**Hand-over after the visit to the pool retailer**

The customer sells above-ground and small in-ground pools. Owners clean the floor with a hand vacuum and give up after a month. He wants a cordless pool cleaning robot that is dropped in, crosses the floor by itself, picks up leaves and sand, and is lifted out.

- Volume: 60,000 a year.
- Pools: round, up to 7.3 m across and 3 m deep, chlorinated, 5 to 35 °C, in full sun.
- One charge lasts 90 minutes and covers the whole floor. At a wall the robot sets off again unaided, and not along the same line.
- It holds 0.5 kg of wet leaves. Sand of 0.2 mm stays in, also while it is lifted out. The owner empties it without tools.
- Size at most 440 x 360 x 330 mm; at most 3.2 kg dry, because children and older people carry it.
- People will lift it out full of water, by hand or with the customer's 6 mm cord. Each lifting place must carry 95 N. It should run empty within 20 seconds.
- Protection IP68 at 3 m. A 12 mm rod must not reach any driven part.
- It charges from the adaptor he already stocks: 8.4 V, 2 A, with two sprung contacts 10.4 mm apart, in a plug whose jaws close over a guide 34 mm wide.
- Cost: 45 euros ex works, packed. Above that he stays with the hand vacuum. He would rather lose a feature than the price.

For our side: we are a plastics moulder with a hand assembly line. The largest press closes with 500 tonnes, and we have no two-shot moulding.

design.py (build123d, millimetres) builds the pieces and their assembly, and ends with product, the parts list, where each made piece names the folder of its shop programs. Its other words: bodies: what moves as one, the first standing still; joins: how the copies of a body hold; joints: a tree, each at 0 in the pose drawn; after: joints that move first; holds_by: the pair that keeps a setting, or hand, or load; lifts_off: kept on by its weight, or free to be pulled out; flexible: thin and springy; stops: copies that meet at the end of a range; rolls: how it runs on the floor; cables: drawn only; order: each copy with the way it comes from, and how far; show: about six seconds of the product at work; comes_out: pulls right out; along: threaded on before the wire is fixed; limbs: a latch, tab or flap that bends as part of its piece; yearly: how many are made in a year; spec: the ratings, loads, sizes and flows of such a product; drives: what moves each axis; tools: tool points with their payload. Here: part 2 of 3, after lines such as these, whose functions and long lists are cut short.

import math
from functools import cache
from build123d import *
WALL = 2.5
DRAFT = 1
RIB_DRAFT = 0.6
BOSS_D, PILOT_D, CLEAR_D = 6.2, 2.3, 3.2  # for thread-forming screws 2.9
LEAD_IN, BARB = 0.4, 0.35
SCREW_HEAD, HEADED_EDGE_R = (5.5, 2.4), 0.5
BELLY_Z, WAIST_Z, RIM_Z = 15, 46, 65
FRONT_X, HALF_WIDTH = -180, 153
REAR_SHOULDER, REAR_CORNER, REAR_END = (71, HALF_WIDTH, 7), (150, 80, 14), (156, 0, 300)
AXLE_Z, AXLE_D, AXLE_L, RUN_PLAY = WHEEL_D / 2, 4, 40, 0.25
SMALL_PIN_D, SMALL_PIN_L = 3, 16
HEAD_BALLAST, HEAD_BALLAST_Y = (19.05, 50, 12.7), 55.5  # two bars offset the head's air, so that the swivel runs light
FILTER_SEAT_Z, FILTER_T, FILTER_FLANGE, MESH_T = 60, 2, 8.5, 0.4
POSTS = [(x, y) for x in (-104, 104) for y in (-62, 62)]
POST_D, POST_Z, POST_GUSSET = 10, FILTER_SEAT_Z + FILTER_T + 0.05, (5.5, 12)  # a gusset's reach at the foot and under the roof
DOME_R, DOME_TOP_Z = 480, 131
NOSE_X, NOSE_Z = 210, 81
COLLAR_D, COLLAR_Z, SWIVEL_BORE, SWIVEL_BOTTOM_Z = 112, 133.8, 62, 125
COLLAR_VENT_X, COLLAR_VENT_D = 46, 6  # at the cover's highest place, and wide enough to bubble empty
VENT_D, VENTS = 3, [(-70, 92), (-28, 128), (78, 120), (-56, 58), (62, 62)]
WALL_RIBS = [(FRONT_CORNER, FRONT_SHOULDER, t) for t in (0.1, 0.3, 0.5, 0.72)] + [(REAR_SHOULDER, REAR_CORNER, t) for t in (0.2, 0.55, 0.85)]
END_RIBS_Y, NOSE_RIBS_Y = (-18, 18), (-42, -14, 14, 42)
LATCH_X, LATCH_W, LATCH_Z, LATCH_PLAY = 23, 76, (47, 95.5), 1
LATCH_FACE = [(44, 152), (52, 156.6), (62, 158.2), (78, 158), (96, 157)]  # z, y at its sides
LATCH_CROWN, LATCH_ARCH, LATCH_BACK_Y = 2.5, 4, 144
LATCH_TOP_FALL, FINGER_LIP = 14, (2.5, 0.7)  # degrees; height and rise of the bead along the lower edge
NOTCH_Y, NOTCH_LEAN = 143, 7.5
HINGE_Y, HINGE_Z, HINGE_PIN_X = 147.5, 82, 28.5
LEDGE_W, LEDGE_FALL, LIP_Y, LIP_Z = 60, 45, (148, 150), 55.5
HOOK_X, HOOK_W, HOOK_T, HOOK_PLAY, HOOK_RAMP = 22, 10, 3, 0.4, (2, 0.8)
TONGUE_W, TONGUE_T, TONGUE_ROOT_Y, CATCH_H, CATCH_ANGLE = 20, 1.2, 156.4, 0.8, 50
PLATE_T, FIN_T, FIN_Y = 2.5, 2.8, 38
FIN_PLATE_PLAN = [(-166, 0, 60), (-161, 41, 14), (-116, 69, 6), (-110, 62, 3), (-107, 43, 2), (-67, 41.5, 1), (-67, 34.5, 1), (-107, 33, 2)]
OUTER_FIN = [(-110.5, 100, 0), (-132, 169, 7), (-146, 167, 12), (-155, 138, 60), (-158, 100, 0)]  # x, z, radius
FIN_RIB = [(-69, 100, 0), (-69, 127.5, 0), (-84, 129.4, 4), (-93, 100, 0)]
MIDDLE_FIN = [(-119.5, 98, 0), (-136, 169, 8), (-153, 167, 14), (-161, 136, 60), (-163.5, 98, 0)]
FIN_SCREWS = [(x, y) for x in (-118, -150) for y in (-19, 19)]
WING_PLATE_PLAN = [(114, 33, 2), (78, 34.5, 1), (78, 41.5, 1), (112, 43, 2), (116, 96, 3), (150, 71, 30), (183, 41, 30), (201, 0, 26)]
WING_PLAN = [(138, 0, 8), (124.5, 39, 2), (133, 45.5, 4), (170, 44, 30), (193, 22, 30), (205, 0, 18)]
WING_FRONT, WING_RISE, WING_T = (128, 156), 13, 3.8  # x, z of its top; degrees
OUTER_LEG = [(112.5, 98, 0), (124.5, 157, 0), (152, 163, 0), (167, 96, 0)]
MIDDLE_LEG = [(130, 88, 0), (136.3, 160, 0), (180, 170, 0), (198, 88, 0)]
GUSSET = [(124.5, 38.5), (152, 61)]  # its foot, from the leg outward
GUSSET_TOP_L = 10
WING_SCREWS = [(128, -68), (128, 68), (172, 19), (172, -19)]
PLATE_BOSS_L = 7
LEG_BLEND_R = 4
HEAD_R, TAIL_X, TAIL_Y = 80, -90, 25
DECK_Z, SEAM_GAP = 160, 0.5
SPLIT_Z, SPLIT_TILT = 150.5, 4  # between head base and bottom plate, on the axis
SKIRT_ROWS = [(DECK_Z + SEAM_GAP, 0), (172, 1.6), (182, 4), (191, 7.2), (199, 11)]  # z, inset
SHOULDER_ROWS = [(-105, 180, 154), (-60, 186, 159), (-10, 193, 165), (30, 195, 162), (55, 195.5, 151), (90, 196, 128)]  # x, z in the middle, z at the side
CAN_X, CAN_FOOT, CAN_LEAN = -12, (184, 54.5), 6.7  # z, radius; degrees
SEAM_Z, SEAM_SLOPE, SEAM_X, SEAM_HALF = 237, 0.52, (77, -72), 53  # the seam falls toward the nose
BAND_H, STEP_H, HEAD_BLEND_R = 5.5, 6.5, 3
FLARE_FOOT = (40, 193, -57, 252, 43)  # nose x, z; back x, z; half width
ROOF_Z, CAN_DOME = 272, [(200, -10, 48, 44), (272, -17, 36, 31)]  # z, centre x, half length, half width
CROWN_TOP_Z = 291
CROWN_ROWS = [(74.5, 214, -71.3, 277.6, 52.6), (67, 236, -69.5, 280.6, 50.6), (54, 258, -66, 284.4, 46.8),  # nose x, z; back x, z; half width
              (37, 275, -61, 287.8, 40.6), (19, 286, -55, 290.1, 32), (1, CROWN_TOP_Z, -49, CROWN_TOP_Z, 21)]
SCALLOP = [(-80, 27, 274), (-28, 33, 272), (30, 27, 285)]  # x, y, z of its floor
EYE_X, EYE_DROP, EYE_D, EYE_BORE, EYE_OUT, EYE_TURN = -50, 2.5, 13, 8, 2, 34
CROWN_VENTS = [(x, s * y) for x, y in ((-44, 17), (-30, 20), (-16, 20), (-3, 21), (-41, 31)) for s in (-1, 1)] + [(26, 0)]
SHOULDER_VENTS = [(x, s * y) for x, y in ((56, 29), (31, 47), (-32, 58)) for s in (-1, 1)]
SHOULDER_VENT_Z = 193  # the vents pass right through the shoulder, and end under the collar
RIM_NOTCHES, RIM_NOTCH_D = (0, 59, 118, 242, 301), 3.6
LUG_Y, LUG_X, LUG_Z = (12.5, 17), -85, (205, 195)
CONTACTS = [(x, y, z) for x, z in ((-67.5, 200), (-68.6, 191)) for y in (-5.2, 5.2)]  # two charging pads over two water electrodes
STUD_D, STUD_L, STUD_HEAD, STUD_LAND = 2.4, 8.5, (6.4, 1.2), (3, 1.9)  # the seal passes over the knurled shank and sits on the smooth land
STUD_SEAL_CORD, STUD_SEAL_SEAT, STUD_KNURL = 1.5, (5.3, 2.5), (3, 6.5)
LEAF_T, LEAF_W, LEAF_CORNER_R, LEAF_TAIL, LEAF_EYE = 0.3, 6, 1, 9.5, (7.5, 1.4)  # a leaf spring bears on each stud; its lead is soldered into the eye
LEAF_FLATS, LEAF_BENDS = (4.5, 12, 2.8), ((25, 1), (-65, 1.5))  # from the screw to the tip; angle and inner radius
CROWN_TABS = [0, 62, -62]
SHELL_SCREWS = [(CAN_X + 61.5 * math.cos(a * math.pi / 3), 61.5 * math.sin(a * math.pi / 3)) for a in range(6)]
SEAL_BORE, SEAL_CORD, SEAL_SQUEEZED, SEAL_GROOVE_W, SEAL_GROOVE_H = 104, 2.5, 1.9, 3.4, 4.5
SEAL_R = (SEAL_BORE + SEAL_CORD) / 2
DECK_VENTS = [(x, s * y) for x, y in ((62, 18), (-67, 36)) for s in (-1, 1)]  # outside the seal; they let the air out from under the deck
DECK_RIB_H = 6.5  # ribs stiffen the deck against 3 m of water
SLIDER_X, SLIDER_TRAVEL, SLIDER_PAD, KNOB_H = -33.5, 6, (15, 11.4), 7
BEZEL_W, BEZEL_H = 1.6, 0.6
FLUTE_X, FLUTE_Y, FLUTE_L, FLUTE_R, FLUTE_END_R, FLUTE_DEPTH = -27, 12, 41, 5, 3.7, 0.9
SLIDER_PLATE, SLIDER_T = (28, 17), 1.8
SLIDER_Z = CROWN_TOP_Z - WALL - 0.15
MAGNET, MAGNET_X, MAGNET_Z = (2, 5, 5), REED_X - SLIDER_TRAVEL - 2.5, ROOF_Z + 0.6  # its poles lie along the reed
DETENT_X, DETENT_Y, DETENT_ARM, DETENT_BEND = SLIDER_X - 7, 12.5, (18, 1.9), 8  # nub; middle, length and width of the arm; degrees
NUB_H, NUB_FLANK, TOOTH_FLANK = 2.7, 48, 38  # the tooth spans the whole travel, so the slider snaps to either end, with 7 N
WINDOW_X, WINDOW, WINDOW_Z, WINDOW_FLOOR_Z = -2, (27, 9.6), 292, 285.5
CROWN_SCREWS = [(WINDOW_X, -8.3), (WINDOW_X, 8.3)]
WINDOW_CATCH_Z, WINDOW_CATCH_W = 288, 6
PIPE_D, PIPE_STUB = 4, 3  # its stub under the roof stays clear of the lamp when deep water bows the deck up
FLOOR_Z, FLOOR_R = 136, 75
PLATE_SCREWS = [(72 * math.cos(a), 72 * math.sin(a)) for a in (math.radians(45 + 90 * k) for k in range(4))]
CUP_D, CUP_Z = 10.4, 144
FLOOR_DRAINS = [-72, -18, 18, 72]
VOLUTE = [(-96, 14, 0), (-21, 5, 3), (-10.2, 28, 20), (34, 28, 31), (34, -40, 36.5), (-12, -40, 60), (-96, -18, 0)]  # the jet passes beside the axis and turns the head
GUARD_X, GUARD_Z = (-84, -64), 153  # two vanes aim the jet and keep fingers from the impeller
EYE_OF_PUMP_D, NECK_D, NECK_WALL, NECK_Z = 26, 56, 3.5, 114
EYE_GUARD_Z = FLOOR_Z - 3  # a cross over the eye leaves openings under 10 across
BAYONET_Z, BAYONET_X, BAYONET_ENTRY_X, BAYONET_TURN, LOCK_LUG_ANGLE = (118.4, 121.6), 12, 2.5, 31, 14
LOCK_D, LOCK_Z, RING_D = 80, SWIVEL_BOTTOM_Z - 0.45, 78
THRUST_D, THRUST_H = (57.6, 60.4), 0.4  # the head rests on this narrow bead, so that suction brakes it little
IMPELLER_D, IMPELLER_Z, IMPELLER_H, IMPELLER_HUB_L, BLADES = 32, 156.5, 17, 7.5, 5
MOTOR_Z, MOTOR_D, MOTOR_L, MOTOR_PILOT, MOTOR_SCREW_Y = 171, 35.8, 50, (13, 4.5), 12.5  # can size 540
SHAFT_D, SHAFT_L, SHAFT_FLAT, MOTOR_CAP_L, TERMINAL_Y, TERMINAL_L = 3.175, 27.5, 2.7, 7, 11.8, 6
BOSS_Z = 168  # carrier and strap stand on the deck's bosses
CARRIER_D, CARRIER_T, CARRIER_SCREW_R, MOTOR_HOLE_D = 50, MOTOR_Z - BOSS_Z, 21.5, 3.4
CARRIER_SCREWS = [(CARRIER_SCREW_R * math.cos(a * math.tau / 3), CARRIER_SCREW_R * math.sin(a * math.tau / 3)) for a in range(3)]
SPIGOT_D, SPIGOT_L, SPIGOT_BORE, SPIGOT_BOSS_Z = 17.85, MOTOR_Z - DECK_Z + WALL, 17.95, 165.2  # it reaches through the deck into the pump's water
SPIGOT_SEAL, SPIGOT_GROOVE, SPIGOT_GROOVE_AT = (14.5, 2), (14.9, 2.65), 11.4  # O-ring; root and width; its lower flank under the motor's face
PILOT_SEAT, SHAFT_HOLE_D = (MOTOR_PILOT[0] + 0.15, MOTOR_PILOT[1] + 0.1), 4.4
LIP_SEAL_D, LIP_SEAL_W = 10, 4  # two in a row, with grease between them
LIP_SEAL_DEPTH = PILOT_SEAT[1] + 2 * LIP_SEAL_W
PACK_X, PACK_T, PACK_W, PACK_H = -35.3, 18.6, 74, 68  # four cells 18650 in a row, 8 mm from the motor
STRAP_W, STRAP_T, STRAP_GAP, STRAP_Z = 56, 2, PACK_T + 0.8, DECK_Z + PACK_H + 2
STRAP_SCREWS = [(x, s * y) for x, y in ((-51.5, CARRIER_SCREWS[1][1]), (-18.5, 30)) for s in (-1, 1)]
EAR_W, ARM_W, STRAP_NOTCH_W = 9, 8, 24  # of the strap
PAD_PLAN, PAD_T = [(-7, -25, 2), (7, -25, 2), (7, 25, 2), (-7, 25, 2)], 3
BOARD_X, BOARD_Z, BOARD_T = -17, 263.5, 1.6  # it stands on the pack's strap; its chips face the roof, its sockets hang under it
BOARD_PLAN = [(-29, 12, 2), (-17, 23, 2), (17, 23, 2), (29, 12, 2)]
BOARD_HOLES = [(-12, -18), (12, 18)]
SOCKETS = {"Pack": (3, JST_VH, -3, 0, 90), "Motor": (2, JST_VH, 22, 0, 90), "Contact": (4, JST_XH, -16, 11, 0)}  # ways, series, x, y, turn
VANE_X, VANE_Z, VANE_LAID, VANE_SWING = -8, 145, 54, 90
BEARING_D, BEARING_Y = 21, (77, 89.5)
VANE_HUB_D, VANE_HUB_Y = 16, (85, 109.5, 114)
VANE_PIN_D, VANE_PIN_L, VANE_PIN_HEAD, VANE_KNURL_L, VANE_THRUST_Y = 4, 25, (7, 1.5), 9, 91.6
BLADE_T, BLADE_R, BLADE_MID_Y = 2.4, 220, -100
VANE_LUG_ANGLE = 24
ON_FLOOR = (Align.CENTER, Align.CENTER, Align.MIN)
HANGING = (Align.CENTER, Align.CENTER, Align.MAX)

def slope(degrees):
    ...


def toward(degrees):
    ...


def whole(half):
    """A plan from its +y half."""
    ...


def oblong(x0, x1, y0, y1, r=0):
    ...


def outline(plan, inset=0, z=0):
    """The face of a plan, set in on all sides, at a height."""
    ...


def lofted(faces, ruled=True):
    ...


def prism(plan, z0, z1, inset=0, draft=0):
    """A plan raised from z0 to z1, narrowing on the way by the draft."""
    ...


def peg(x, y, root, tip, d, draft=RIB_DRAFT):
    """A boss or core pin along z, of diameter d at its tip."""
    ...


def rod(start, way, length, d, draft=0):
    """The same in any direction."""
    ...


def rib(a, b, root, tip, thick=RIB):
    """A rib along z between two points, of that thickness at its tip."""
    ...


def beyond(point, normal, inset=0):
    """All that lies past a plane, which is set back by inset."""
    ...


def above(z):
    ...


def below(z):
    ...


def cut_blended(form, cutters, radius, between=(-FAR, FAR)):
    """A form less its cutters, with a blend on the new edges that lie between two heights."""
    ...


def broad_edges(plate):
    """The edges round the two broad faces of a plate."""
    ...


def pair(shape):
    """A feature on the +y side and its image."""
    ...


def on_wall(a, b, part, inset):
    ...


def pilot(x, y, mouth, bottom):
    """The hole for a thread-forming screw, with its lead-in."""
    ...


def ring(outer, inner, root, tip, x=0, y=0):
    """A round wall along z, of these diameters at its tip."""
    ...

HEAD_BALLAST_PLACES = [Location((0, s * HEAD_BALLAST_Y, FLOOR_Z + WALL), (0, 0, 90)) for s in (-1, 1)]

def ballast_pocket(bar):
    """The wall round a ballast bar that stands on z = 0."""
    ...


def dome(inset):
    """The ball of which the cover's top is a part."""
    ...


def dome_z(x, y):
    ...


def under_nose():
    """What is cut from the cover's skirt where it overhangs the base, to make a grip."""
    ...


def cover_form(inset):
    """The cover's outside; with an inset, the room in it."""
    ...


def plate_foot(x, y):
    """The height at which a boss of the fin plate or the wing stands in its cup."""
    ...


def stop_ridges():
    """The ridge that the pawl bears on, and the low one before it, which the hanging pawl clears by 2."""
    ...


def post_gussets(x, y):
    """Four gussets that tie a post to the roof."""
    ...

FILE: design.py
def make_cover():
    end = [(REAR_CORNER[0] - 14, REAR_CORNER[1] + 13, 0), REAR_CORNER, REAR_END]
    end_wall = whole([(0, 100, 0), *end])
    with BuildPart() as inside:
        add(prism(end_wall, RIM_Z, DOME_TOP_Z, 0.3, -RIB_DRAFT))  # closes the room behind the nose
        add(prism(end_wall, RIM_Z, DOME_TOP_Z, 2.3, RIB_DRAFT), mode=Mode.SUBTRACT)
        add(beyond((REAR_CORNER[0] - 4.5, 0, 0), (-1, 0, 0)), mode=Mode.SUBTRACT)
        for a, b, part in WALL_RIBS:
            add(pair(rib(on_wall(a, b, part, 0), on_wall(a, b, part, 8), DOME_TOP_Z, RIM_Z + 1, 1.2)))
        add([rib((FRONT_X, y), (FRONT_X + 9, y), DOME_TOP_Z, RIM_Z + 1, 1.2) for y in END_RIBS_Y])
        add([rib((REAR_END[0] - 1 - abs(y) / 13, y), (NOSE_X, y), DOME_TOP_Z, NOSE_Z + 1, 1.2) for y in NOSE_RIBS_Y])
        add([peg(x, y, DOME_TOP_Z, POST_Z, POST_D) for x, y in POSTS])
        add([web for x, y in POSTS for web in post_gussets(x, y)])
        add([peg(x, y, DOME_TOP_Z, plate_foot(x, y) - WALL, BOSS_D + 4.4) for x, y in FIN_SCREWS + WING_SCREWS])
        add(peg(0, 0, COLLAR_Z, SWIVEL_BOTTOM_Z, SWIVEL_BORE + 2 * WALL - 0.4))
        add(cover_form(WALL / 2).fuse(below(RIM_Z - 0.5)), mode=Mode.INTERSECT)
    with BuildPart() as cover:
        add(cover_form(0))
        add(under_nose(), mode=Mode.SUBTRACT)
        add(stop_ridges())
        add(cover_form(WALL), mode=Mode.SUBTRACT)
        add(inside.part)
        add(peg(0, 0, COLLAR_Z, SWIVEL_BOTTOM_Z, SWIVEL_BORE), mode=Mode.SUBTRACT)
        add([peg(x, y, FILTER_SEAT_Z, dome_z(x, y) - WALL - 1, POST_D - 4.4) for x, y in POSTS], mode=Mode.SUBTRACT)
        add([peg(x, y, DOME_TOP_Z, plate_foot(x, y), BOSS_D + 0.4) for x, y in FIN_SCREWS + WING_SCREWS], mode=Mode.SUBTRACT)
        add([peg(x, y, DOME_TOP_Z, plate_foot(x, y) - WALL, CLEAR_D, 0) for x, y in FIN_SCREWS + WING_SCREWS], mode=Mode.SUBTRACT)
        for x, y in {(x, s * y) for x, y in VENTS + POSTS for s in (-1, 1)}:  # they let the air out
            add(peg(x, y, dome_z(x, y) + 1, dome_z(x, y) - WALL - 1.5, VENT_D, 0), mode=Mode.SUBTRACT)
        add([peg(x, 0, COLLAR_Z, COLLAR_Z - WALL, COLLAR_VENT_D, 0) for x in (-COLLAR_VENT_X, COLLAR_VENT_X)], mode=Mode.SUBTRACT)
        add(pair(rod((LATCH_X - 70, HINGE_Y, HINGE_Z), (1, 0, 0), 140, SMALL_PIN_D + RUN_PLAY)), mode=Mode.SUBTRACT)
    return cover.part


def latch_face(inset):
    """All that lies behind the latch's curved face."""
    faces = []
    for x, out in ((-LATCH_W / 2 - 2, 0), (0, LATCH_CROWN), (LATCH_W / 2 + 2, 0)):
        line = [Vector(x, y + out - inset, z) for z, y in LATCH_FACE]
        back = [Vector(x, NOTCH_Y - 5, p.Z) for p in (line[-1], line[0])]
        faces.append(Face(Wire([Edge.make_spline(line), *Wire.make_polygon([line[-1], *back, line[0]], close=False).edges()])))
    return lofted(faces, False)


def across(plan, y0, y1, inset=0, draft=0):
    """A plan in x and z, raised from y0 to y1."""
    return Plane.XZ * prism(plan, -y0, -y1, inset, draft)


def over_latch(depth):
    """All that lies over the latch's slanted top, set in by a depth."""
    return beyond((0, LATCH_BACK_Y, LATCH_Z[1]), (0, slope(LATCH_TOP_FALL), 1), depth)


def barb_slot():
    """The way through the latch's top by which the mould reaches the barb."""
    return prism(oblong(-TONGUE_W / 2 - 1.2, TONGUE_W / 2 + 1.2, LIP_Y[0] - 1.1, TONGUE_ROOT_Y + 0.45, 0.6), LIP_Z - HOOK_PLAY - TONGUE_T / 2, DOME_TOP_Z, draft=-RIB_DRAFT)


def latch_plan(bottom, top):
    half = LATCH_W / 2
    return [(-half, bottom, 3), (-half + 12, bottom + 1, 30), (0, bottom + LATCH_ARCH + 1, 90), (half - 12, bottom + 1, 30), (half, bottom, 3), (half, top, 2), (-half, top, 2)]


def make_latch():  # as on the +y side, about x = 0
    half, (bottom, top), out = LATCH_W / 2, LATCH_Z, LATCH_FACE[2][1] + LATCH_CROWN + 1
    seat, depth, (lip_h, lip_rise) = LIP_Z - HOOK_PLAY, out - LATCH_BACK_Y, FINGER_LIP
    back = Plane.XZ * outline(latch_plan(bottom, top), 0, -LATCH_BACK_Y)
    front = Plane.XZ * outline(latch_plan(bottom, top - depth * slope(LATCH_TOP_FALL)), depth * slope(RIB_DRAFT), -out)
    with BuildPart() as latch:
        add(lofted([back, front]))
        add(latch_face(0), mode=Mode.INTERSECT)
        fillet(latch.faces().sort_by(Axis.Y)[-1].edges(), 1.5)
        bead = across(latch_plan(bottom + 1.2, top), LATCH_BACK_Y, out, draft=RIB_DRAFT) - across(latch_plan(bottom + 1.2 + lip_h, top + 1), LATCH_BACK_Y, out, draft=-DRAFT)
        add(bead & across(oblong(8 - half, half - 8, bottom, LIP_Z + 5), LATCH_BACK_Y, out, draft=3) & latch_face(-lip_rise))
        add((across(oblong(-half + 3, half - 3, bottom - 5, top, 1), out, LATCH_BACK_Y - 1, draft=-RIB_DRAFT) & latch_face(WALL)) - over_latch(WALL), mode=Mode.SUBTRACT)
        with BuildPart(mode=Mode.PRIVATE) as hooks:
            (ramp_l, ramp_h), tip = HOOK_RAMP, LIP_Y[0] - HOOK_RAMP[0]
            for x in (-HOOK_X, HOOK_X):  # these carry the base; a ramp draws the cover down, and a chamfer rides over the ledge
                add(across(oblong(x - HOOK_W / 2, x + HOOK_W / 2, seat - HOOK_T, seat), tip, out, draft=-0.5))
            add(beyond((0, tip, seat - ramp_h), (0, -ramp_h, ramp_l)), mode=Mode.SUBTRACT)
            add(beyond((0, tip, seat - ramp_h - 0.6), (0, -1, -1)), mode=Mode.SUBTRACT)
            for x in (-HINGE_PIN_X - 1.5, HINGE_PIN_X + 1.5):  # second seats of the hinge pins
                add(across(oblong(x - 0.9, x + 0.9, HINGE_Z - 5, top), LATCH_BACK_Y, out, draft=-RIB_DRAFT) - over_latch(WALL / 2))
            with BuildSketch(Plane.YZ):  # the tongue clicks in behind the base's lip
                tip, barb, face = LIP_Y[0] - 3.4, LIP_Z + CATCH_H, seat - 0.1
                foot, crest = (LIP_Y[0] - 0.1 - (z - LIP_Z) / slope(CATCH_ANGLE) for z in (face, barb))
                Polygon((tip, face - TONGUE_T + 0.1), (out, face - TONGUE_T - 0.05), (out, barb + 0.1), (TONGUE_ROOT_Y + 0.5, barb),
                        (TONGUE_ROOT_Y, face), (foot, face), (crest, barb), (crest - 0.5, barb), (tip, face - 0.1), align=None)
            extrude(amount=TONGUE_W / 2, both=True)
            add(latch_face(WALL / 2), mode=Mode.INTERSECT)
        add(hooks.part)
        add(barb_slot() & above(HINGE_Z - 10), mode=Mode.SUBTRACT)  # as wide as the slide needs
        add(rod((-half - 1, HINGE_Y, HINGE_Z), (1, 0, 0), LATCH_W + 2, SMALL_PIN_D - 0.08), mode=Mode.SUBTRACT)
        add(across([(-8, 66, 0.6), (0, 57, 0.6), (8, 66, 0.6)], out, HINGE_Y) - latch_face(0.6), mode=Mode.SUBTRACT)  # thumb mark
    return latch.part


def fin(profile, y, x_draft=0):
    """An upright fin, thinner toward its top and, with x_draft, toward +x."""
    top, x = max(z for _, z, _ in profile), max(x for x, _, _ in profile)
    with BuildPart() as blade:
        add(across(profile, y - 5, y + 5))
        for side in (-1, 1):
            add(beyond((x, y + side * (FIN_T / 2 - 0.4 * bool(x_draft)), top), (slope(x_draft), side, slope(0.55))), mode=Mode.SUBTRACT)
        fillet(broad_edges(blade), 1)
    return blade.part


def foot_plate(plan, screws, uprights):
    """A plate that lies on the cover's dome, with what stands on it and its bosses."""
    with BuildPart() as plate:
        add(prism(whole(plan), NOSE_Z, DOME_TOP_Z + 5))
        add(dome(-PLATE_T - 0.1), mode=Mode.INTERSECT)
        add(uprights)
        add(dome(-0.1), mode=Mode.SUBTRACT)
        add([peg(x, y, dome_z(x, y) + 1.3, plate_foot(x, y), BOSS_D) for x, y in screws])
        add([pilot(x, y, plate_foot(x, y), plate_foot(x, y) + PLATE_BOSS_L + 0.7) for x, y in screws], mode=Mode.SUBTRACT)
    return plate.part


def make_fin_plate():
    return foot_plate(FIN_PLATE_PLAN, FIN_SCREWS, [*pair(fin(OUTER_FIN, FIN_Y)), *pair(fin(FIN_RIB, FIN_Y)), fin(MIDDLE_FIN, 0)])


def over_wing(depth):
    """All that lies over a plane so far under the wing's top."""
    return beyond((WING_FRONT[0], 0, WING_FRONT[1]), (-slope(WING_RISE), 0, 1), depth)


def leg_blend(profile, y):
    """The cove in which a leg runs out into the wing's underside."""
    under = Plane((WING_FRONT[0], y, WING_FRONT[1]), x_dir=(1, 0, slope(WING_RISE)), z_dir=(-slope(WING_RISE), 0, 1)).offset(-WING_T)
    back = under.to_local_coords(Vector(profile[-2][0], y, profile[-2][1])).X
    leg = [(-10, -1.2, 0), (back - 0.3, -0.75, 0.7), (back - 0.3, 0.75, 0.7), (-10, 1.2, 0)]
    rows = [under * outline(leg, -LEG_BLEND_R * (1 - toward(a).X), LEG_BLEND_R * (toward(a).Y - 1) + 0.1) for a in (0, 30, 60, 85)]
    return lofted(rows, False) & prism(whole(WING_PLAN), NOSE_Z, DECK_Z + 30)


def make_wing():
    (x0, y0), (x1, y1) = GUSSET
    way, foot = Vector(x1 - x0, y1 - y0).normalized(), dome_z(x1, y1)
    tip = Vector(x0, y0, WING_FRONT[1]) + way * GUSSET_TOP_L
    with BuildPart() as gusset:
        add(rib((x0, y0), (x1 + 3, y1 + 3 * way.Y / way.X), NOSE_Z + 15, WING_FRONT[1] + 6, FIN_T - 0.4))
        add(beyond(tip, way * (tip.Z - foot) + Vector(0, 0, (Vector(x1, y1, tip.Z) - tip).length)), mode=Mode.SUBTRACT)
    with BuildPart() as top:
        add(prism(whole(WING_PLAN), WING_FRONT[1] - 10, WING_FRONT[1] + 25))
        add(over_wing(0), mode=Mode.SUBTRACT)
        add(over_wing(WING_T), mode=Mode.INTERSECT)
        fillet(top.faces().sort_by(SortBy.AREA)[-2:].sort_by(Axis.Z)[-1].edges(), 1.8)  # the lower edge is the parting line and stays sharp
    with BuildPart() as uprights:
        add([*pair(fin(OUTER_LEG, FIN_Y, 0.55)), fin(MIDDLE_LEG, 0, 0.55), *pair(gusset.part)])
        add(over_wing(WING_T / 2), mode=Mode.SUBTRACT)
        add([top.part, *pair(leg_blend(OUTER_LEG, FIN_Y)), leg_blend(MIDDLE_LEG, 0)])
    return foot_plate(WING_PLATE_PLAN, WING_SCREWS, uprights.part)


def make_swivel_ring():
    top, foot = FLOOR_Z - COLLAR_Z - 0.02, SWIVEL_BOTTOM_Z - COLLAR_Z + 1
    flange, bore, sleeve = top - THRUST_H, NECK_D / 2 + 0.33, SWIVEL_BORE / 2 - 0.3
    with BuildPart() as bush:
        with BuildSketch(Plane.XZ):
            Polygon((bore, foot + LEAD_IN), (bore + LEAD_IN, foot), (sleeve - LEAD_IN, foot), (sleeve, foot + LEAD_IN), (sleeve - foot * slope(RIB_DRAFT), 0),
                    (RING_D / 2, 0), (RING_D / 2, flange), (THRUST_D[1] / 2 + THRUST_H, flange), (THRUST_D[1] / 2, top), (THRUST_D[0] / 2, top),
                    (bore + (flange - foot) * slope(RIB_DRAFT), flange), align=None)
        revolve(axis=Axis.Z)
    return bush.part


def make_locking_plate():
    bore, foot = NECK_D + 0.5, NECK_Z + 1.5
    with BuildPart() as plate:
        add(peg(0, 0, LOCK_Z - WALL, LOCK_Z, LOCK_D, 0))
        add(peg(0, 0, LOCK_Z, foot, bore + 2 * WALL - 0.4))
        add([rib(toward(a) * (bore / 2 + 1), toward(a) * (LOCK_D / 2 - 1), LOCK_Z - 1, foot, 2.2) for a in range(45, 360, 90)])  # finger grips
        add([peg(0, 0, z, sum(BAYONET_Z) / 2, bore) for z in (LOCK_Z, foot)], mode=Mode.SUBTRACT)
        for side in (90, 270):
            with BuildSketch(Plane.XZ.rotated((0, 0, side + (BAYONET_TURN - LOCK_LUG_ANGLE) / 2))):
                add(outline(oblong(NECK_D / 2 - NECK_WALL, bore / 2 + 1, BAYONET_Z[0] + 0.05, BAYONET_Z[1] - 0.15)))
            revolve(axis=Axis.Z, revolution_arc=LOCK_LUG_ANGLE)
    return plate.part


# ---------------------------------------------------------------- head


def teardrop(radius=HEAD_R, x=TAIL_X, y=TAIL_Y):
    """The head's plan: a circle that runs out into the nozzle's tail."""
    touch = math.atan2(y, x) - math.acos(radius / math.hypot(x, y))
    return whole([(x, y, 7), (radius, radius * math.tan(touch / 2), radius)])


def oval(x0, z0, x1, z1, half):
    """An ellipse from the nose (x0, z0) to the back (x1, z1)."""
    way = Vector(x0 - x1, 0, z0 - z1)
    return Face(Wire([Edge.make_ellipse(way.length / 2, half, Plane(((x0 + x1) / 2, 0, (z0 + z1) / 2), x_dir=-way, z_dir=way.cross(Vector(0, 1, 0))))]))


def seam_z(x):
    return SEAM_Z - SEAM_SLOPE * x


def seam(inset, rise):
    x0, x1 = SEAM_X[0] - inset, SEAM_X[1] + inset
    return oval(x0, seam_z(x0) + rise, x1, seam_z(x1) + rise, SEAM_HALF - inset)


def seam_y(x):
    return SEAM_HALF * math.sqrt(1 - ((2 * x - sum(SEAM_X)) / (SEAM_X[0] - SEAM_X[1])) ** 2)


def over_seam(rise):
    return beyond((0, 0, SEAM_Z + rise), (SEAM_SLOPE, 0, 1))


def eyes():
    """The two eyes for the lifting loop, half on the shell and half on the crown, and their bores."""
    at = Vector(EYE_X, seam_y(EYE_X), seam_z(EYE_X) - EYE_DROP)
    face = beyond(at, toward(90 + EYE_TURN), -EYE_OUT)
    start = at - Vector(0, 14, 0)
    return pair(rod(start, (0, 1, 0), 24, EYE_D, 2) - face), pair(rod(start + Vector(0, 4, 0), (0, 1, 0), 20, EYE_BORE))


@cache
def skirt(inset):
    """The shell's lower part, under its shoulder."""
    sections = []
    for x, middle, side in SHOULDER_ROWS:
        a, b = Vector(x, -85, side - inset), Vector(x, 85, side - inset)
        sections.append(Face(Wire([Edge.make_three_point_arc(a, (x, 0, middle - inset), b), *Wire.make_polygon([b, (x, 85, 120), (x, -85, 120), a], close=False).edges()])))
    with BuildPart() as form:
        add(lofted([outline(teardrop(), step + inset, z - (inset > 0 and z < DECK_Z + 1)) for z, step in SKIRT_ROWS], False))
        add(lofted(sections, False), mode=Mode.INTERSECT)
        if not inset:
            fillet(form.faces().sort_by(Axis.Z)[-1].edges(), HEAD_BLEND_R)
    return form.part


@cache
def flare(inset):
    """The collar that spreads from the can to the seam."""
    x0, z0, x1, z1, half = FLARE_FOOT
    foot = oval(x0 - 0.2 * inset, z0 + inset, x1 + inset, z1 + 0.6 * inset, half - inset)
    return lofted([foot, seam(1 + inset, 0.35 * inset - BAND_H), seam(0.9 * inset, bool(inset))])


@cache
def can(inset):
    """The dry room's wall: a cone, and a dome under the crown."""
    z, radius = CAN_FOOT
    (z0, x0, a0, b0), (z1, x1, a1, b1) = CAN_DOME
    with BuildPart() as form:
        add(peg(CAN_X, 0, z, z + 90, 2 * (radius - inset - 90 * slope(CAN_LEAN)), CAN_LEAN))
        add(peg(CAN_X, 0, DECK_Z + 1 - bool(inset), z, 2 * (radius - inset), RIB_DRAFT if inset else CAN_LEAN))
        add(over_seam(-STEP_H - 1.1 * inset), mode=Mode.SUBTRACT)
        add(lofted([oval(x + a - inset, h, x - a + inset, h, b - inset) for h, x, a, b in ((z0, x0, a0, b0), (z1 - inset, x1, a1, b1))]))
    return form.part


def make_head_shell():
    tongue_z = DECK_Z + SEAL_SQUEEZED
    lug = lofted([Plane.YZ * outline(oblong(y, LUG_Y[1], 172, z), z=x) for x, y, z in ((CAN_X - 40, LUG_Y[0] - 0.4, LUG_Z[0] + 1), (LUG_X, LUG_Y[0] + 0.3, LUG_Z[1]))])
    lug -= across(oblong(LUG_X + 3, LUG_X + 7, 183, 205), LUG_Y[1] - 1.8, LUG_Y[1])  # the charging plug slides down in these
    lug -= across(oblong(LUG_X + 10, LUG_X + 17, 186, 194), LUG_Y[1] - 1.8, LUG_Y[1])
    rings, bores = eyes()
    with BuildPart() as shell:
        add([skirt(0), can(0)])
        fillet(new_edges(skirt(0), can(0), combined=shell.part).filter_by_position(Axis.Z, DECK_Z + 5, ROOF_Z), HEAD_BLEND_R - 1)
        add(flare(0))
        add([r - over_seam(0) for r in rings])
        add(flare(WALL), mode=Mode.SUBTRACT)
        add(bores, mode=Mode.SUBTRACT)
        for turn in CROWN_TABS:  # they locate the crown
            x, y = sum(SEAM_X) / 2 + (SEAM_X[0] - SEAM_X[1]) / 2 * toward(turn).X, SEAM_HALF * toward(turn).Y
            inward = -Vector(toward(turn).X * SEAM_HALF, toward(turn).Y * SEAM_X[0]).normalized()
            tab = rib(Vector(x, y) + inward * (WALL + 0.9), Vector(x, y) + inward * 8, seam_z(x) - 20, seam_z(x) + 3.5)
            add(tab & flare(WALL / 2).fuse(over_seam(0.5)))
        add(can(0))
        add(pair(lug))
        add([rod((x + 4, y, z), (-1, 0, 0), 4, STUD_HEAD[0] + 1.8, 2) for x, y, z in CONTACTS])
        add(skirt(WALL) - peg(CAN_X, 0, 200, tongue_z, 2 * SEAL_R + 2.7), mode=Mode.SUBTRACT)
        add(can(WALL), mode=Mode.SUBTRACT)
        for x, y in SHELL_SCREWS:
            add(peg(x, y, 200, DECK_Z, BOSS_D - 0.3) & skirt(WALL / 2).fuse(below(DECK_Z + 2)))
        add([pilot(x, y, DECK_Z, DECK_Z + 11.5) for x, y in SHELL_SCREWS], mode=Mode.SUBTRACT)
        add([peg(x, y, ROOF_Z - 1, WINDOW_FLOOR_Z - 2, BOSS_D) for x, y in CROWN_SCREWS])
        add([pilot(x, y, WINDOW_FLOOR_Z - 2, ROOF_Z + 1) for x, y in CROWN_SCREWS], mode=Mode.SUBTRACT)
        x0 = SLIDER_X - SLIDER_PLATE[0] / 2
        add([rib((x0, y), (x0 + SLIDER_PLATE[0] + SLIDER_TRAVEL, y), ROOF_Z - 1, SLIDER_Z - SLIDER_T - 0.3) for y in (-6.8, 6.8)])  # the slider's rails
        add(peg(WINDOW_X, 0, ROOF_Z, ROOF_Z - WALL, PIPE_D + 0.1, 0), mode=Mode.SUBTRACT)
        for at in CONTACTS:
            seat_d, seat_l = STUD_SEAL_SEAT
            add([rod(at, (1, 0, 0), STUD_L, STUD_D - 0.04), rod(at, (1, 0, 0), seat_l, seat_d), rod(at, (1, 0, 0), LEAD_IN + 0.1, seat_d - 0.1, 30)], mode=Mode.SUBTRACT)
        add([peg(x, y, DECK_Z, SHOULDER_VENT_Z, VENT_D, 0) for x, y in SHOULDER_VENTS], mode=Mode.SUBTRACT)
        add(peg(SEAM_X[0] - 16, 0, 180, 197, 4, 0), mode=Mode.SUBTRACT)  # drains the collar
        add([rod(toward(a) * (HEAD_R - 4) + Vector(0, 0, DECK_Z + SEAM_GAP + 0.2), toward(a), 6, RIM_NOTCH_D) for a in RIM_NOTCHES], mode=Mode.SUBTRACT)
    return shell.part


def scallop(inset):
    """The hollow beside the crest, on the +y side."""
    return lofted([Plane.YZ * outline([(y, z, 7), (y + 40, z - 15, 0), (y + 40, z + 40, 0), (y - 17, z + 40, 0)], -inset, x) for x, y, z in SCALLOP], False)


@cache
def crown_form(inset):
    """The crown's outside; with an inset, the room in it."""
    rows = [(SEAM_X[0], seam_z(SEAM_X[0]), SEAM_X[1], seam_z(SEAM_X[1]), SEAM_HALF), *CROWN_ROWS]
    faces = [seam(inset, 0)]
    for k, (x0, z0, x1, z1, half) in enumerate(rows[1:], 1):
        last, following = rows[k - 1], rows[min(k + 1, len(rows) - 1)]
        nose, back = (math.atan2(abs(following[i] - last[i]), following[i + 1] - last[i + 1]) for i in (0, 2))
        side = math.atan2(last[4] - following[4], (following[1] + following[3] - last[1] - last[3]) / 2)
        if k == len(rows) - 1:
            nose = back = side = math.pi / 2
        faces.append(oval(x0 - inset * math.cos(nose), z0 - inset * math.sin(nose), x1 + inset * math.cos(back), z1 - inset * math.sin(back), half - inset * math.cos(side)))
    return cut_blended(lofted(faces, False), pair(scallop(inset)), 0 if inset else HEAD_BLEND_R + 1)


def window_plan():
    return oblong(WINDOW_X - WINDOW[1] / 2, WINDOW_X + WINDOW[1] / 2, -WINDOW[0] / 2, WINDOW[0] / 2, WINDOW[1] / 2 - 0.3)


def catch_window(side):
    """The opening in the lamp well's wall in which a barb of the window catches."""
    x, half = WINDOW_X + side * WINDOW[1] / 2, WINDOW_CATCH_W / 2 + 0.4
    return prism(oblong(x - 0.6, x + 0.6, -half, half), WINDOW_CATCH_Z + 0.5, WINDOW_FLOOR_Z - 3, draft=-RIB_DRAFT)


def flute():
    """The spindle that hollows the crown's top beside the slider, on the +y side."""
    axis = Plane((FLUTE_X, FLUTE_Y, CROWN_TOP_Z + FLUTE_R - FLUTE_DEPTH), x_dir=(1, 0, 0), z_dir=(0, 0, 1))
    end, end_r = FLUTE_L / 2, FLUTE_END_R
    with BuildPart() as spindle:
        with BuildSketch(axis):
            with BuildLine():
                ThreePointArc((-end, end_r), (0, FLUTE_R), (end, end_r))
                Polyline((end, end_r), (end, 0), (-end, 0), (-end, end_r))
            make_face()
        revolve(axis=Axis(axis.origin, axis.x_dir))
    return spindle.part


def make_crown():
    rings, bores = eyes()
    under, x0, half = CROWN_TOP_Z - WALL, SLIDER_X - SLIDER_PAD[0] / 2, SLIDER_PAD[1] / 2 + 0.25
    with BuildPart() as crown:
        add(crown_form(0))
        add([r & over_seam(0) for r in rings])
        add(crown_form(WALL), mode=Mode.SUBTRACT)
        add(over_seam(SEAM_GAP), mode=Mode.INTERSECT)
        add(bores, mode=Mode.SUBTRACT)
        add([prism(window_plan(), WINDOW_Z, under - 0.7, -2, -8), prism(window_plan(), under - 0.7, WINDOW_FLOOR_Z - 2, -2.2, DRAFT)])
        add(prism(window_plan(), WINDOW_FLOOR_Z, WINDOW_Z, draft=-RIB_DRAFT), mode=Mode.SUBTRACT)
        add([peg(x, y, WINDOW_FLOOR_Z, WINDOW_FLOOR_Z - 2, CLEAR_D, 0) for x, y in CROWN_SCREWS], mode=Mode.SUBTRACT)
        add(peg(WINDOW_X, 0, WINDOW_FLOOR_Z, WINDOW_FLOOR_Z - 2, PIPE_D + 0.5, 0), mode=Mode.SUBTRACT)
        opening = oblong(x0 - 0.05, x0 + SLIDER_PAD[0] + SLIDER_TRAVEL + 0.05, -half, half, 1.5)
        add(prism(opening, CROWN_TOP_Z - 1, CROWN_TOP_Z + BEZEL_H, -BEZEL_W - 0.6, 20))  # bezel round the slider
        add(prism(opening, under, CROWN_TOP_Z + BEZEL_H, draft=-RIB_DRAFT), mode=Mode.SUBTRACT)
        add(pair(flute()), mode=Mode.SUBTRACT)
        add(pair(prism(tooth_plan(), SLIDER_Z - SLIDER_T + 0.1, under + 1)))  # the slider's spring arms snap over them
        add([catch_window(side) for side in (-1, 1)], mode=Mode.SUBTRACT)
        add([peg(x, y, 262, CROWN_TOP_Z + 1, 1.8, 0) for x, y in CROWN_VENTS], mode=Mode.SUBTRACT)
    return crown.part


def tooth_plan():
    """The crown's +y tooth; at either end of the travel the nub's tip touches one of its flanks."""
    x, half = DETENT_X + SLIDER_TRAVEL / 2, SLIDER_TRAVEL / 2 + 1.2
    apex = DETENT_Y + DETENT_ARM[1] / 2 + NUB_H - SLIDER_TRAVEL / 2 * slope(TOOTH_FLANK) - 0.05
    heel = apex + half * slope(TOOTH_FLANK)
    return [(x, apex, 0.6), (x + half, heel, 0), (x + half, heel + 0.5, 0), (x - half, heel + 0.5, 0), (x - half, heel, 0)]


def make_slider():
    (length, width), foot = SLIDER_PLATE, SLIDER_Z - SLIDER_T
    x0, x1, half = SLIDER_X - SLIDER_PAD[0] / 2, SLIDER_X + SLIDER_PAD[0] / 2, SLIDER_PAD[1] / 2
    root, nub = DETENT_X + DETENT_ARM[0], NUB_H / slope(NUB_FLANK)
    inner, outer = DETENT_Y - DETENT_ARM[1] / 2, DETENT_Y + DETENT_ARM[1] / 2
    with BuildPart() as slider:
        add(prism(oblong(SLIDER_X - length / 2, SLIDER_X + length / 2, -width / 2, width / 2, 1.5), foot, SLIDER_Z))
        arm = [(root + 3, width / 2 - 2, 0), (root + 3, outer, 1), (DETENT_X + nub, outer, 0), (DETENT_X, outer + NUB_H, 0.6), (DETENT_X - nub, outer, 0),
               (DETENT_X - nub, inner + 0.6, 0), (DETENT_X + nub, inner, 0), (root, inner, 1), (root, width / 2 - 2, 0)]
        add(pair(prism(arm, foot, SLIDER_Z - 0.1)))
        add(prism(oblong(x0, x1, -half, half, 1.5), SLIDER_Z, CROWN_TOP_Z - 0.6))
        add(prism(oblong(x0, x0 + 4, -half, half, 1.5), CROWN_TOP_Z - 0.6, CROWN_TOP_Z + KNOB_H, draft=3))
        fillet(slider.edges().group_by(Axis.Z)[-1], 0.8)
        seat = oblong(MAGNET_X - MAGNET[0] / 2, MAGNET_X + MAGNET[0] / 2, -MAGNET[1] / 2, MAGNET[1] / 2)
        add(prism(seat, MAGNET_Z, foot, -1.2, -RIB_DRAFT))  # brings the magnet down to the roof, which shuts it in
        add(prism(seat, ROOF_Z, MAGNET_Z + MAGNET[2], 0.04), mode=Mode.SUBTRACT)
        add(prism([(x, 0.7 * y, 0) for x, y, _ in seat], MAGNET_Z + MAGNET[2], foot, 0.1, RIB_DRAFT), mode=Mode.SUBTRACT)
    return slider.part


def make_window():
    edge, z = WINDOW[1] / 2, WINDOW_CATCH_Z
    with BuildPart() as window:
        add([prism(window_plan(), z, end, 0.05, RIB_DRAFT) for end in (WINDOW_Z + 0.4, WINDOW_FLOOR_Z)])
        fillet(window.edges().group_by(Axis.Z)[-1], 0.35)
        for side in (-1, 1):  # barbs
            barb = [(edge - 0.3, z + 0.45), (edge + BARB + 0.05, z + 0.45), (edge + BARB + 0.05, z), (edge - 0.3, WINDOW_FLOOR_Z + 0.3)]
            add(across([(WINDOW_X + side * x, h, 0) for x, h in barb], -WINDOW_CATCH_W / 2, WINDOW_CATCH_W / 2))
        add(prism(window_plan(), WINDOW_FLOOR_Z, WINDOW_Z - 1.4, 1.25, DRAFT), mode=Mode.SUBTRACT)
    return window.part


def make_light_pipe():  # its origin is on the roof
    with BuildPart() as pipe:
        Cylinder(PIPE_D / 2 + 2, 1.5, align=ON_FLOOR)
        add([peg(0, 0, 0, WINDOW_FLOOR_Z + 2 - ROOF_Z, PIPE_D - 0.35), peg(0, 0, 0, -WALL - PIPE_STUB, PIPE_D - 0.1)])
    return pipe.part


def stud_shank():
    """Its profile (r, z) from the tip to the head: the shank, a cone that leads the seal on, and the seal's land."""
    r, (land_d, land_l) = STUD_D / 2, STUD_LAND
    return [(0, -STUD_L), (r - LEAD_IN, -STUD_L), (r, LEAD_IN - STUD_L), (r, -STUD_SEAL_SEAT[1]), (land_d / 2, -land_l), (land_d / 2, 0)]


def make_contact_stud():  # its origin is under the head
    with BuildPart() as stud:
        Cylinder(STUD_HEAD[0] / 2, STUD_HEAD[1], align=ON_FLOOR)
        fillet(stud.edges().group_by(Axis.Z)[-1], HEADED_EDGE_R)
        with BuildSketch(Plane.XZ):
            Polygon(*stud_shank(), (0, 0), align=None)
        revolve(axis=Axis.Z)
    return stud.part

def leaf_line():
    """The edges along the middle of a contact spring's strip, in x and z, from its tail to its tip."""
    at, heading = Vector(LEAF_FLATS[0], LEAF_T / 2), 0
    edges = [Edge.make_line((-LEAF_TAIL, LEAF_T / 2), at)]
    for (angle, radius), flat in zip(LEAF_BENDS, LEAF_FLATS[1:]):
        end = at + toward(heading + angle / 2) * (2 * radius + LEAF_T) * math.sin(math.radians(abs(angle) / 2))
        edges += [Edge.make_tangent_arc(at, toward(heading), end), Edge.make_line(end, end + toward(heading + angle) * flat)]
        at, heading = edges[-1] @ 1, heading + angle
    return edges


def leaf_crest():
    """How far the crest of a contact spring lies from its screw, and how high over its seat."""
    centre = leaf_line()[3].arc_center
    return centre.X, centre.Y + LEAF_BENDS[1][1] + LEAF_T


def leaf_places():
    """Each spring's seat. Those of the upper studs hang down and those of the lower point up, so that the shell slides on over them."""
    reach, height = leaf_crest()
    ways = [1 if z < CONTACTS[0][2] else -1 for _, _, z in CONTACTS]
    return [Plane((x + STUD_L + height, y, z - way * reach), x_dir=(0, 0, way), z_dir=(-1, 0, 0)).location for (x, y, z), way in zip(CONTACTS, ways)]


def make_contact_spring():  # its origin is on its seat, under the screw
    with BuildPart() as leaf:
        with BuildSketch(Plane.XZ):
            trace(leaf_line(), LEAF_T)
        extrude(amount=LEAF_W / 2, both=True)
        fillet([edge for end in leaf.faces().sort_by(SortBy.AREA)[:2] for edge in end.edges().sort_by(SortBy.LENGTH)[:2]], LEAF_CORNER_R)
        add([peg(0, 0, 0, LEAF_T, CLEAR_D, 0), peg(-LEAF_EYE[0], 0, 0, LEAF_T, LEAF_EYE[1], 0)], mode=Mode.SUBTRACT)
    return leaf.part


def split_plane(rise=0):
    """The plane between head base and bottom plate; it falls toward the nozzle."""
    return Plane((0, 0, SPLIT_Z + rise), x_dir=(1, 0, slope(SPLIT_TILT)), z_dir=(-slope(SPLIT_TILT), 0, 1))


def over_split(rise=0):
    return beyond(split_plane(rise).origin, split_plane().z_dir)


def on_vane_axis(y0, y1, d, draft=0):
    """A round feature from y0 to y1 outboard, of diameter d at y1."""
    return rod((VANE_X, -y0, VANE_Z), (0, y0 - y1, 0), abs(y1 - y0), d, draft)


def vane_sector(y0, y1, radii, start, angle):
    """A sector about the vane's axis; its angles count from straight up, toward the nose."""
    with BuildPart() as sector:
        with BuildSketch(Plane((VANE_X, 0, VANE_Z), x_dir=(toward(start).Y, 0, toward(start).X), z_dir=(-toward(start).X, 0, toward(start).Y))):
            add(outline(oblong(*radii, -y1, -y0)))
        revolve(axis=Axis((VANE_X, 0, VANE_Z), (0, 1, 0)), revolution_arc=angle)
    return sector.part


def pack_plan(grow=0):
    return oblong(PACK_X - PACK_T / 2 - grow, PACK_X + PACK_T / 2 + grow, -PACK_W / 2 - grow, PACK_W / 2 + grow, PACK_T / 2 - 0.2 + grow)


def make_head_base():
    under, low, top = DECK_Z - WALL, FLOOR_Z + 4, DECK_Z + DECK_RIB_H
    y0, y1 = BEARING_Y
    with BuildPart() as deck:
        add(prism(teardrop(), DECK_Z, low, 0.1, -DRAFT))
        add(prism(teardrop(), under, low, WALL - 0.1, -DRAFT), mode=Mode.SUBTRACT)
        add(over_split(), mode=Mode.INTERSECT)
        add(prism(VOLUTE, under, low, -2.4, -DRAFT), mode=Mode.SUBTRACT)  # nozzle
        boss = on_vane_axis(y0, y1, BEARING_D, DRAFT).fuse(across(oblong(VANE_X - BEARING_D / 2, VANE_X + BEARING_D / 2, VANE_Z, under + 1), -y0, -y0 - 2))
        add(boss - beyond((0, -y0 - 0.05, under), (0, 1, -slope(RIB_DRAFT))))
        add(on_vane_axis(y1, y0 + WALL + 0.7, VANE_HUB_D + 0.5, RIB_DRAFT), mode=Mode.SUBTRACT)
        add(on_vane_axis(y0 + 1, VANE_THRUST_Y, VANE_PIN_D + 4, RIB_DRAFT))  # the vane's bearing
        add(vane_sector(y0 + 1, y1 - 1.5, (3, VANE_HUB_D / 2 + 1), 180 - VANE_LUG_ANGLE / 2, VANE_LUG_ANGLE))  # ends its swing
        add(on_vane_axis(y0 - 1, VANE_THRUST_Y, VANE_PIN_D + RUN_PLAY), mode=Mode.SUBTRACT)
        groove = 2 * SEAL_R - SEAL_GROOVE_W, 2 * SEAL_R + SEAL_GROOVE_W
        add([ring(outer, inner, DECK_Z, DECK_Z + SEAL_GROOVE_H, CAN_X) for outer, inner in ((groove[0], groove[0] - 3.4), (groove[1] + 3.4, groove[1]))])
        add(prism(pack_plan(2), top + 0.5, DECK_Z, draft=-RIB_DRAFT) - prism(pack_plan(0.2), DECK_Z, top + 0.5, draft=-2))
        grid = [rib((x, -SEAL_R), (x, SEAL_R), under + 1, top, 1.4) for x in (PACK_X, CARRIER_SCREW_R)]
        grid += [rib((CAN_X - SEAL_R if y else PACK_X, y), (CAN_X + SEAL_R, y), under + 1, top, 1.4) for _, y in CARRIER_SCREWS]
        add([(web - prism(pack_plan(0.8), under, MOTOR_Z)) & peg(CAN_X, 0, under, MOTOR_Z, groove[0] - 2.2) for web in grid])
        lip = prism(VOLUTE, under, under - 3, -4.1, DRAFT) - prism(VOLUTE, under, under - 3, -2.55, -DRAFT)  # laps the volute's wall
        add(lip & prism(teardrop(), under, under - 3, WALL / 2))
        add(peg(0, 0, DECK_Z, SPIGOT_BOSS_Z, SPIGOT_BORE + 2 * WALL))
        add([peg(0, 0, top, under, SPIGOT_BORE), peg(0, 0, top, SPIGOT_BOSS_Z - 1.5, SPIGOT_BORE - 0.1, 20)], mode=Mode.SUBTRACT)  # for the carrier's spigot, with a lead-in for its O-ring
        add([peg(x, y, DECK_Z, BOSS_Z, BOSS_D) for x, y in CARRIER_SCREWS + STRAP_SCREWS])
        add([pilot(x, y, BOSS_Z, DECK_Z - 0.3) for x, y in CARRIER_SCREWS + STRAP_SCREWS], mode=Mode.SUBTRACT)
        add([peg(x, y, under, CUP_Z + WALL, BOSS_D) for x, y in PLATE_SCREWS])
        add([pilot(x, y, CUP_Z + WALL, under + 0.3) for x, y in PLATE_SCREWS], mode=Mode.SUBTRACT)
        add([peg(x, y, DECK_Z, under, CLEAR_D, 0) for x, y in SHELL_SCREWS + DECK_VENTS], mode=Mode.SUBTRACT)
    return deck.part


@cache
def bowl(inset):
    """The bottom plate's outside; with an inset, the room in it."""
    floor = outline(teardrop(FLOOR_R, TAIL_X + 2, TAIL_Y - 2), 0.55 * inset, FLOOR_Z + inset)
    with BuildPart() as form:
        add(lofted([floor, split_plane(0.25 * inset - 3.5) * outline(teardrop(), inset + 0.2), split_plane(bool(inset)) * outline(teardrop(), inset - 0.1)]))
        add(on_vane_axis(FLOOR_R - 8, BEARING_Y[0] + 1, BEARING_D - 2 * inset) & above(FLOOR_Z + inset + 0.3) - over_split(-4.5))  # cradles the vane's bearing
    return form.part


def bayonet_slot():
    """The L-shaped slot in the neck's +y side, with a hump that keeps the locking plate's lug from turning back."""
    (z0, z1), x, entry = BAYONET_Z, BAYONET_X, BAYONET_ENTRY_X
    return across([(-x, z0, 0), (-3.2, z0, 0), (-1.7, z0 + 0.5, 0), (-1, z0 + 0.5, 0), (entry, z0 - 0.3, 0),
                   (entry, NECK_Z - 1, 0), (x, NECK_Z - 1, 0), (x, z1, 0), (-x, z1, 0)], 18, NECK_D)


def volute():
    """The room round the impeller, and the nozzle."""
    return prism(VOLUTE, FLOOR_Z + WALL, DECK_Z, 0.2, -RIB_DRAFT)


def in_nozzle(x, part):
    """The point that lies this part of the way across the nozzle."""
    left, right = (a[1] + (b[1] - a[1]) * (x - a[0]) / (b[0] - a[0]) for a, b in (VOLUTE[:2], VOLUTE[-2:]))
    return x, left + part * (right - left)


def make_bottom_plate():
    top, floor = DECK_Z - WALL - 0.3, FLOOR_Z + WALL
    with BuildPart() as inside:
        add(prism(VOLUTE, top, FLOOR_Z, -1.9, -RIB_DRAFT))
        add([peg(x, y, FLOOR_Z, CUP_Z + WALL, CUP_D + 3.6, 2) for x, y in PLATE_SCREWS])
        add(bowl(WALL / 2).fuse(prism(teardrop(), CUP_Z, top, WALL / 2) & over_split(0.2)), mode=Mode.INTERSECT)
    with BuildPart() as plate:
        add(bowl(0))
        add(bowl(WALL), mode=Mode.SUBTRACT)
        add(inside.part)
        add(volute(), mode=Mode.SUBTRACT)
        add([rib(*(in_nozzle(x, part) for x in GUARD_X), FLOOR_Z + 1, GUARD_Z, 1.3) for part in (1 / 3, 2 / 3)])
        add([place * ballast_pocket(HEAD_BALLAST) for place in HEAD_BALLAST_PLACES])
        add(prism(oblong(VANE_X - BEARING_D / 2 - 0.5, VANE_X + BEARING_D / 2 + 0.5, -HEAD_R - 5, 0.3 - BEARING_Y[0]), FLOOR_Z, DECK_Z, draft=-RIB_DRAFT), mode=Mode.SUBTRACT)
        add(prism(oblong(VANE_X - BEARING_D / 2, VANE_X + BEARING_D / 2, -HEAD_R - 5, 7 - BEARING_Y[0]), VANE_Z - 1, DECK_Z, WALL - 0.1, -DRAFT), mode=Mode.SUBTRACT)  # clears the vane pin's head
        add(ring(NECK_D - 0.4, NECK_D - 2 * NECK_WALL, FLOOR_Z + 1, NECK_Z))
        chamfer(plate.edges().group_by(Axis.Z)[0], LEAD_IN)
        add([bayonet_slot(), Rot(Z=180) * bayonet_slot()], mode=Mode.SUBTRACT)
        add(peg(0, 0, FLOOR_Z, floor, EYE_OF_PUMP_D, 20), mode=Mode.SUBTRACT)
        add([rib(toward(a) * (NECK_WALL / 2 - NECK_D / 2), toward(a) * (NECK_D / 2 - NECK_WALL / 2), floor, EYE_GUARD_Z) for a in (45, 135)])  # keeps fingers from the impeller
        add([peg(x, y, FLOOR_Z - 1, CUP_Z, CUP_D - 0.6, 2) for x, y in PLATE_SCREWS], mode=Mode.SUBTRACT)
        add([peg(x, y, CUP_Z, CUP_Z + WALL, CLEAR_D, 0) for x, y in PLATE_SCREWS], mode=Mode.SUBTRACT)
        add([peg(*tuple(toward(a) * (FLOOR_R - 0.5))[:2], FLOOR_Z, DECK_Z, 3, 0) for a in FLOOR_DRAINS], mode=Mode.SUBTRACT)
    return plate.part


def d_section(d, flat, z0, z1):
    return peg(0, 0, z0, z1, d, 0) - beyond((flat - d / 2, 0, 0), (1, 0, 0))


def make_impeller():  # its origin is on its back; it turns clockwise seen from above
    with BuildPart() as impeller:
        for k in range(BLADES):
            with BuildSketch(Plane.XY.rotated((0, 0, 360 * k / BLADES))):
                with BuildLine(mode=Mode.PRIVATE) as line:
                    ThreePointArc(toward(0) * 9, toward(36) * 12.3, toward(70) * (IMPELLER_D / 2 - 0.9))
                SlotArc(line.wire(), 1.6)
            extrude(amount=-IMPELLER_H, taper=RIB_DRAFT)
        add(peg(0, 0, -IMPELLER_H, -IMPELLER_H + 4, 15, 45), mode=Mode.SUBTRACT)
        Cylinder(IMPELLER_D / 2, 2, align=HANGING)
        add(peg(0, 0, 0, -IMPELLER_HUB_L, SHAFT_D + 4, DRAFT))
        add(d_section(SHAFT_D + 0.1, SHAFT_FLAT + 0.1, 0, -IMPELLER_HUB_L), mode=Mode.SUBTRACT)  # it slides on, and the flat drives it
        add(peg(0, 0, 0, -1, SHAFT_D + 0.15, 15), mode=Mode.SUBTRACT)  # leads in, and ends on the shoulder of the shaft's flat
    return impeller.part


def make_carrier():  # its origin is on the motor's face; it lines the motor up with the seals and leads its heat into the water
    flange, spigot, root, seat, seal, hole = (d / 2 for d in (CARRIER_D, SPIGOT_D, SPIGOT_GROOVE[0], PILOT_SEAT[0], LIP_SEAL_D, SHAFT_HOLE_D))
    low, high, step, c = -SPIGOT_GROOVE_AT, SPIGOT_GROOVE[1] - SPIGOT_GROOVE_AT, -PILOT_SEAT[1], LEAD_IN
    outside = [(flange - c, 0), (flange, -c), (flange, c - CARRIER_T), (flange - c, -CARRIER_T), (spigot, -CARRIER_T),
               (spigot, high), (root, high), (root, low), (spigot, low), (spigot, c - SPIGOT_L), (spigot - c, -SPIGOT_L)]
    inside = [(hole, -SPIGOT_L), (hole, -LIP_SEAL_DEPTH), (seal, -LIP_SEAL_DEPTH), (seal, step - c), (seal + c, step), (seat, step), (seat, -c), (seat + c, 0)]
    with BuildPart() as carrier:
        with BuildSketch(Plane.XZ):
            Polygon(*outside, *inside, align=None)
        revolve(axis=Axis.Z)
        with GridLocations(1, 2 * MOTOR_SCREW_Y, 1, 2):
            Hole(MOTOR_HOLE_D / 2)
        with Locations(*CARRIER_SCREWS):
            Hole(CLEAR_D / 2)
    return carrier.part


BOARD_POSTS = [(BOARD_X + x, y) for x, y in BOARD_HOLES]
STRAP_X = PACK_X - STRAP_GAP / 2 - STRAP_T, PACK_X + STRAP_GAP / 2 + STRAP_T  # its outside, at the top


def under_strap():
    """The room for the pack between the strap's two walls."""
    return prism(oblong(PACK_X - STRAP_GAP / 2, PACK_X + STRAP_GAP / 2, -STRAP_W, STRAP_W), STRAP_Z, BOSS_Z, draft=-DRAFT)


def under_arm():
    """The arm that carries the board's front post, and all that lies under it."""
    x, y = BOARD_POSTS[1]
    return prism(oblong(STRAP_X[1] - STRAP_T / 2, x + ARM_W / 2, y - ARM_W / 2, y + ARM_W / 2), STRAP_Z + WALL, BOSS_Z, draft=-RIB_DRAFT)


def carrier_notch():
    """It clears the carrier's flange."""
    return prism(oblong(PACK_X, 0, -STRAP_NOTCH_W / 2, STRAP_NOTCH_W / 2), MOTOR_Z + 1, BOSS_Z, draft=-DRAFT)


def post_cores():
    return [peg(x, y, STRAP_Z, BOARD_Z - BOARD_T - 11, BOSS_D - 3.2) for x, y in BOARD_POSTS]


def make_pack_strap():  # it holds the pack, shields it from the motor, and carries the board and the contact springs
    top, (back, front), seat = STRAP_Z + WALL, STRAP_X, BOARD_Z - BOARD_T
    post_x, post_y = BOARD_POSTS[1]
    with BuildPart() as strap:
        add(prism(oblong(back, front, -STRAP_W / 2, STRAP_W / 2), top, BOSS_Z, draft=-DRAFT))
        for x, y in STRAP_SCREWS:
            x0, x1 = (x - EAR_W / 2, back + 3) if x < PACK_X else (front - 3, x + EAR_W / 2)
            add(prism(oblong(x0, x1, y - EAR_W / 2, y + EAR_W / 2, 2), BOSS_Z, BOSS_Z + WALL))
        add(under_arm() - (beyond((front + 1.2, 0, BOSS_Z), (1, 0, -slope(RIB_DRAFT))) & below(STRAP_Z)))
        add(rib((back + 1, post_y), (post_x, post_y), top - 1, seat) - beyond((back + 1, 0, top + 1), (-slope(20), 0, 1)))  # stiffens the arm
        add([peg(x, y, top - 1, seat, BOSS_D) for x, y in BOARD_POSTS])
        for place in leaf_places():  # a seat for each spring, with a cheek that keeps it from turning
            x, y, z = place.position
            side, root, cheek = math.copysign(1, y), back - 0.1 - x, LEAF_W / 2 + 0.1
            along_x = Plane((x, y, z), x_dir=(0, side, 0), z_dir=(1, 0, 0))
            add(along_x * prism(oblong(-BOSS_D / 2, cheek + 1.2, -BOSS_D / 2, BOSS_D / 2, 0.6), 0, root + 1, draft=-RIB_DRAFT))
            add(along_x * prism(oblong(cheek, cheek + 1.2, 0.6 - BOSS_D / 2, BOSS_D / 2 - 0.6), 0, -1))
            add(place * pilot(0, 0, 0, -6.9), mode=Mode.SUBTRACT)
        add([under_strap(), carrier_notch(), *post_cores()], mode=Mode.SUBTRACT)
        add([pilot(x, y, seat, seat - 9) for x, y in BOARD_POSTS], mode=Mode.SUBTRACT)
        add([peg(x, y, BOSS_Z, BOSS_Z + WALL, CLEAR_D, 0) for x, y in STRAP_SCREWS], mode=Mode.SUBTRACT)
    return strap.part


def make_foam_pad():
    with BuildPart() as pad:
        add(prism(PAD_PLAN, 0, PAD_T))
    return pad.part


def way_offsets(ways, series):
    return [series["pitch"] * (k - (ways - 1) / 2) for k in range(ways)]


def make_board():
    with BuildPart() as board:
        add(prism(whole(BOARD_PLAN), 0, BOARD_T))
        with Locations(*BOARD_HOLES):
            Hole(CLEAR_D / 2)
        for ways, series, x, y, turn in SOCKETS.values():
            pins = [(at, 0, series["hole"]) for at in way_offsets(ways, series)]
            pins += [(pins[-1][0] + past, back, d) for past, back, d in series["pegs"]]
            add([Location((x, y, 0), (0, 0, turn)) * peg(u, v, 0, BOARD_T, d, 0) for u, v, d in pins], mode=Mode.SUBTRACT)
    return board.part


# ---------------------------------------------------------------- vane

BLADE_PLANE = Plane((VANE_X, 0, VANE_Z), x_dir=(-toward(VANE_LAID).Y, 0, toward(VANE_LAID).X), z_dir=(-toward(VANE_LAID).X, 0, -toward(VANE_LAID).Y))


def blade_curve(radius):
    """The blade is hollow toward the nose: a cylinder along it."""
    return BLADE_PLANE * rod((-60, BLADE_MID_Y, -BLADE_R), (1, 0, 0), 260, 2 * radius)
